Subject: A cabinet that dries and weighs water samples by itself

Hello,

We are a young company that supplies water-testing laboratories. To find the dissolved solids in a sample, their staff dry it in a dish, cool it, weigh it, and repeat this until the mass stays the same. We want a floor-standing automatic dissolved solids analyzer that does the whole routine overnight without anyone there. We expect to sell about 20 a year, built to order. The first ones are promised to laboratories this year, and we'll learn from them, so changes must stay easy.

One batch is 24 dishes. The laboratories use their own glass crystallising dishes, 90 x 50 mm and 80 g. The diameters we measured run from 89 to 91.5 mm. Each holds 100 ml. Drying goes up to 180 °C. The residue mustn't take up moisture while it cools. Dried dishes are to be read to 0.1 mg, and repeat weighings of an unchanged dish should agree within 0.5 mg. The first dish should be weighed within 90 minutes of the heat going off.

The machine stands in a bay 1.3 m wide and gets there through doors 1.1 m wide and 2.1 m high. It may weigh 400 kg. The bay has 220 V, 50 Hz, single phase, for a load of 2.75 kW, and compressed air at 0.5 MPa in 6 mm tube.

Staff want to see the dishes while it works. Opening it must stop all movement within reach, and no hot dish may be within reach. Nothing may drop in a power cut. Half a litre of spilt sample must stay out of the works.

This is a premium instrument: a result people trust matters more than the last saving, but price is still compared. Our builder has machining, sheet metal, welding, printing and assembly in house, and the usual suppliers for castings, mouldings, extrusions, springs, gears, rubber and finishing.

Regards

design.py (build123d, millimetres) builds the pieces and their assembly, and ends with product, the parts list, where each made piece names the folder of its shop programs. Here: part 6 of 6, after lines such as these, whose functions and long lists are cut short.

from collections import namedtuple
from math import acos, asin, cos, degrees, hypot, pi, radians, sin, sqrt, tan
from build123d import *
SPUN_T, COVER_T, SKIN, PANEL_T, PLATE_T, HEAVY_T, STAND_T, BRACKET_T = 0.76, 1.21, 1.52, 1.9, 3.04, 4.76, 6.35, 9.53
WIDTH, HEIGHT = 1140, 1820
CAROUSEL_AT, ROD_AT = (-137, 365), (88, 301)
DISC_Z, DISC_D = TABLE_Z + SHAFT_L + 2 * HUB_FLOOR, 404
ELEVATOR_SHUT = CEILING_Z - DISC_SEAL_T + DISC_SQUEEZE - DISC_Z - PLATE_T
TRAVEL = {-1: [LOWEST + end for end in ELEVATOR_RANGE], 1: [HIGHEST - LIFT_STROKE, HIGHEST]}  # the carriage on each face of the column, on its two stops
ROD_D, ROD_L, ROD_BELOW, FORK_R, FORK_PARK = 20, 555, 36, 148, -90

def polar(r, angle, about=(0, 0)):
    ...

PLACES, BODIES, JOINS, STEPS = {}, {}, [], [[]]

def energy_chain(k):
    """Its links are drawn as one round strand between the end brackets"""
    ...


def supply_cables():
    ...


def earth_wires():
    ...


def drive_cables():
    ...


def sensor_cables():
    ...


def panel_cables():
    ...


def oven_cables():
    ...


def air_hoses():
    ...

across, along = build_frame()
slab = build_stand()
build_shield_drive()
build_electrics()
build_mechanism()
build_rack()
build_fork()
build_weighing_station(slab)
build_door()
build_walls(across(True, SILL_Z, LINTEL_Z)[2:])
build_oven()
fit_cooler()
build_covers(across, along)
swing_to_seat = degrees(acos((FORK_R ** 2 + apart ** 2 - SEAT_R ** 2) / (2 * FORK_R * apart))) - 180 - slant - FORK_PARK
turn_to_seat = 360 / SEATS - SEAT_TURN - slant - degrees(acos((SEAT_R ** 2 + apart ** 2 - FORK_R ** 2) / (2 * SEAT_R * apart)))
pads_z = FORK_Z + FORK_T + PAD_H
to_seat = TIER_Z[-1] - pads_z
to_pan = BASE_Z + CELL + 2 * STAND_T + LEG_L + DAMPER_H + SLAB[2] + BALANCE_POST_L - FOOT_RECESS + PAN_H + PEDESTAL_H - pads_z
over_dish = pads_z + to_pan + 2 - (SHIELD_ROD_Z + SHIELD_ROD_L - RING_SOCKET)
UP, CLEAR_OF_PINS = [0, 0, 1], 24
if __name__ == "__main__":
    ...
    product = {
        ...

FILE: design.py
        "tools": [{"on": "Fork-1", "at": [*polar(FORK_R, FORK_PARK, ROD_AT), pads_z], "payload_kg": 0.3}, {"on": "Disc-1", "at": [*CAROUSEL_AT, DISC_Z + PLATE_T], "payload_kg": 2.4}],
        # 220 V AC, 12.5 A: plug, gland, isolator, 30 mA breaker, filter, terminal strip (3 x 2.5 mm2).
        #   Earth, from the terminal strip: electrical plate, oven roof with heater and fan, ceiling with hood and walls, frame, and the two front panels; the other sheets by toothed washers.
        #   Heater, 9 A: contactor, solid-state relay (set by the temperature module from the Pt100), thermostat with thermal fuse; 2.5 mm2 in glass sleeving, left duct.
        #   Fan, 0.3 A: contactor, fuse T 1 A, then the fan relay, which stops it for each weighing; 3 x 0.75 mm2, left duct.
        #   Extractor, 0.3 A: from the same fuse, then the extractor relay. It runs with the fan, the heater off, until the Pt100 reads 45 C; only then does the rack come down. 3 x 0.75 mm2, left duct.
        # 24 V DC, 25 A, from the power supply, fused at the terminal strip:
        #   Drives, 11 A at their peak, through the contactor (2.5 mm2). Drivers 1 to 4 feed elevator, carousel, lift and swing, each by one cable with the phases (0.75 mm2),
        #   the encoder and, for elevator and lift, the brake (0.4 A, from the driver's brake output). The PLC gives each driver its pulses and reads its alarm;
        #   the same cable carries the driver's logic supply, so the encoders go on counting while the contactor is open.
        #   The carousel's cable runs in the elevator's energy chain, the swing's and the swing switch's in the fork lift's; they are chain cables, tied to both end brackets.
        #   Cooler, 7.9 A: cooler relay, which holds the chamber at room temperature by the humidity probe and stops it for each weighing; 2 x 1.5 mm2.
        #   Control, 3.7 A: PLC, temperature module, safety relay, computer and touch panel (supply and Ethernet in one cable, right duct), lamp, valves, converter, cabinet fan (right duct).
        #   PLC inputs: start button, four limit switches, swing switch, home sensor, two reed switches, dish sensor, humidity probe.
        #   Outputs: run lamp, heat lamp, fan relay, extractor relay, cooler relay, purge valve, and the shield valve's two coils (one cable).
        #   Stop button and door switch, two channels each, open the safety relay: the contactor drops, drives, heater and fan go dead and the brakes close;
        #   both coils of the shield valve lose their supply, it shuts in its centre, and the shield hangs on trapped air, which leaks: its rod still lacks a lock.
        # 12 V DC, 1.25 A, from the converter: the balance alone (RS-232 to the computer).
        # Air, 0.5 MPa, outside on the service plate: inlet fitting for 6 mm tube, shut-off with exhaust, filter regulator (it takes out oil mist, and drains into the bottle), and for the purge the dryer and the flow meter with needle valve (20 l/min).
        #   Inside, from the two unions: the shield valve and both ends of the cylinder; the purge valve (shut for each weighing) and the diffuser in the corner farthest from the balance. The purge leaves by its vent.
        # The cables are tied to the frame and to the carriages, and cores that share a sheath are one cable; ties and single cores aren't drawn
        "cables": supply_cables() + earth_wires() + drive_cables() + [energy_chain(0), energy_chain(1)] + sensor_cables() + panel_cables() + oven_cables() + air_hoses(),
        "order": STEPS[0],
        "show": [
            {"light": True, "move": {"carousel": turn_to_seat, "lift": to_seat + CLEAR_OF_PINS}, "seconds": 0.3},
            {"move": {"swing": swing_to_seat}, "seconds": 0.4},
            {"move": {"lift": to_seat}, "seconds": 0.3},
            {"move": {"lift": to_seat + CLEAR_OF_PINS}, "seconds": 0.2},
            {"move": {"swing": 0}, "seconds": 0.4},
            {"move": {"lift": to_pan + CLEAR_OF_PINS}, "seconds": 0.5},
            {"move": {"swing": -FORK_PARK}, "seconds": 0.5},
            {"move": {"lift": to_pan, "shield": over_dish}, "seconds": 0.5},
            {"move": {"lift": to_pan + CLEAR_OF_PINS, "shield": 0}, "seconds": 0.4},
            {"move": {"swing": 0, "carousel": turn_to_seat + 90}, "seconds": 0.5},
            {"move": {"lift": 0}, "seconds": 0.4},
            {"move": {"elevator": ELEVATOR_SHUT, "fan": 720}, "seconds": 0.7},
            {"move": {"elevator": 0, "fan": 1440}, "seconds": 0.7},
            {"move": {"handle": 90, "carousel": 0}, "seconds": 0.3},
            {"move": {"door": 110}, "seconds": 0.7},
        ],
        "spec": {"size": [WIDTH, None, None], "grams": 315000, "volts": 220, "watts": 2750, "hot": {"Heater-1": 500}},
    }
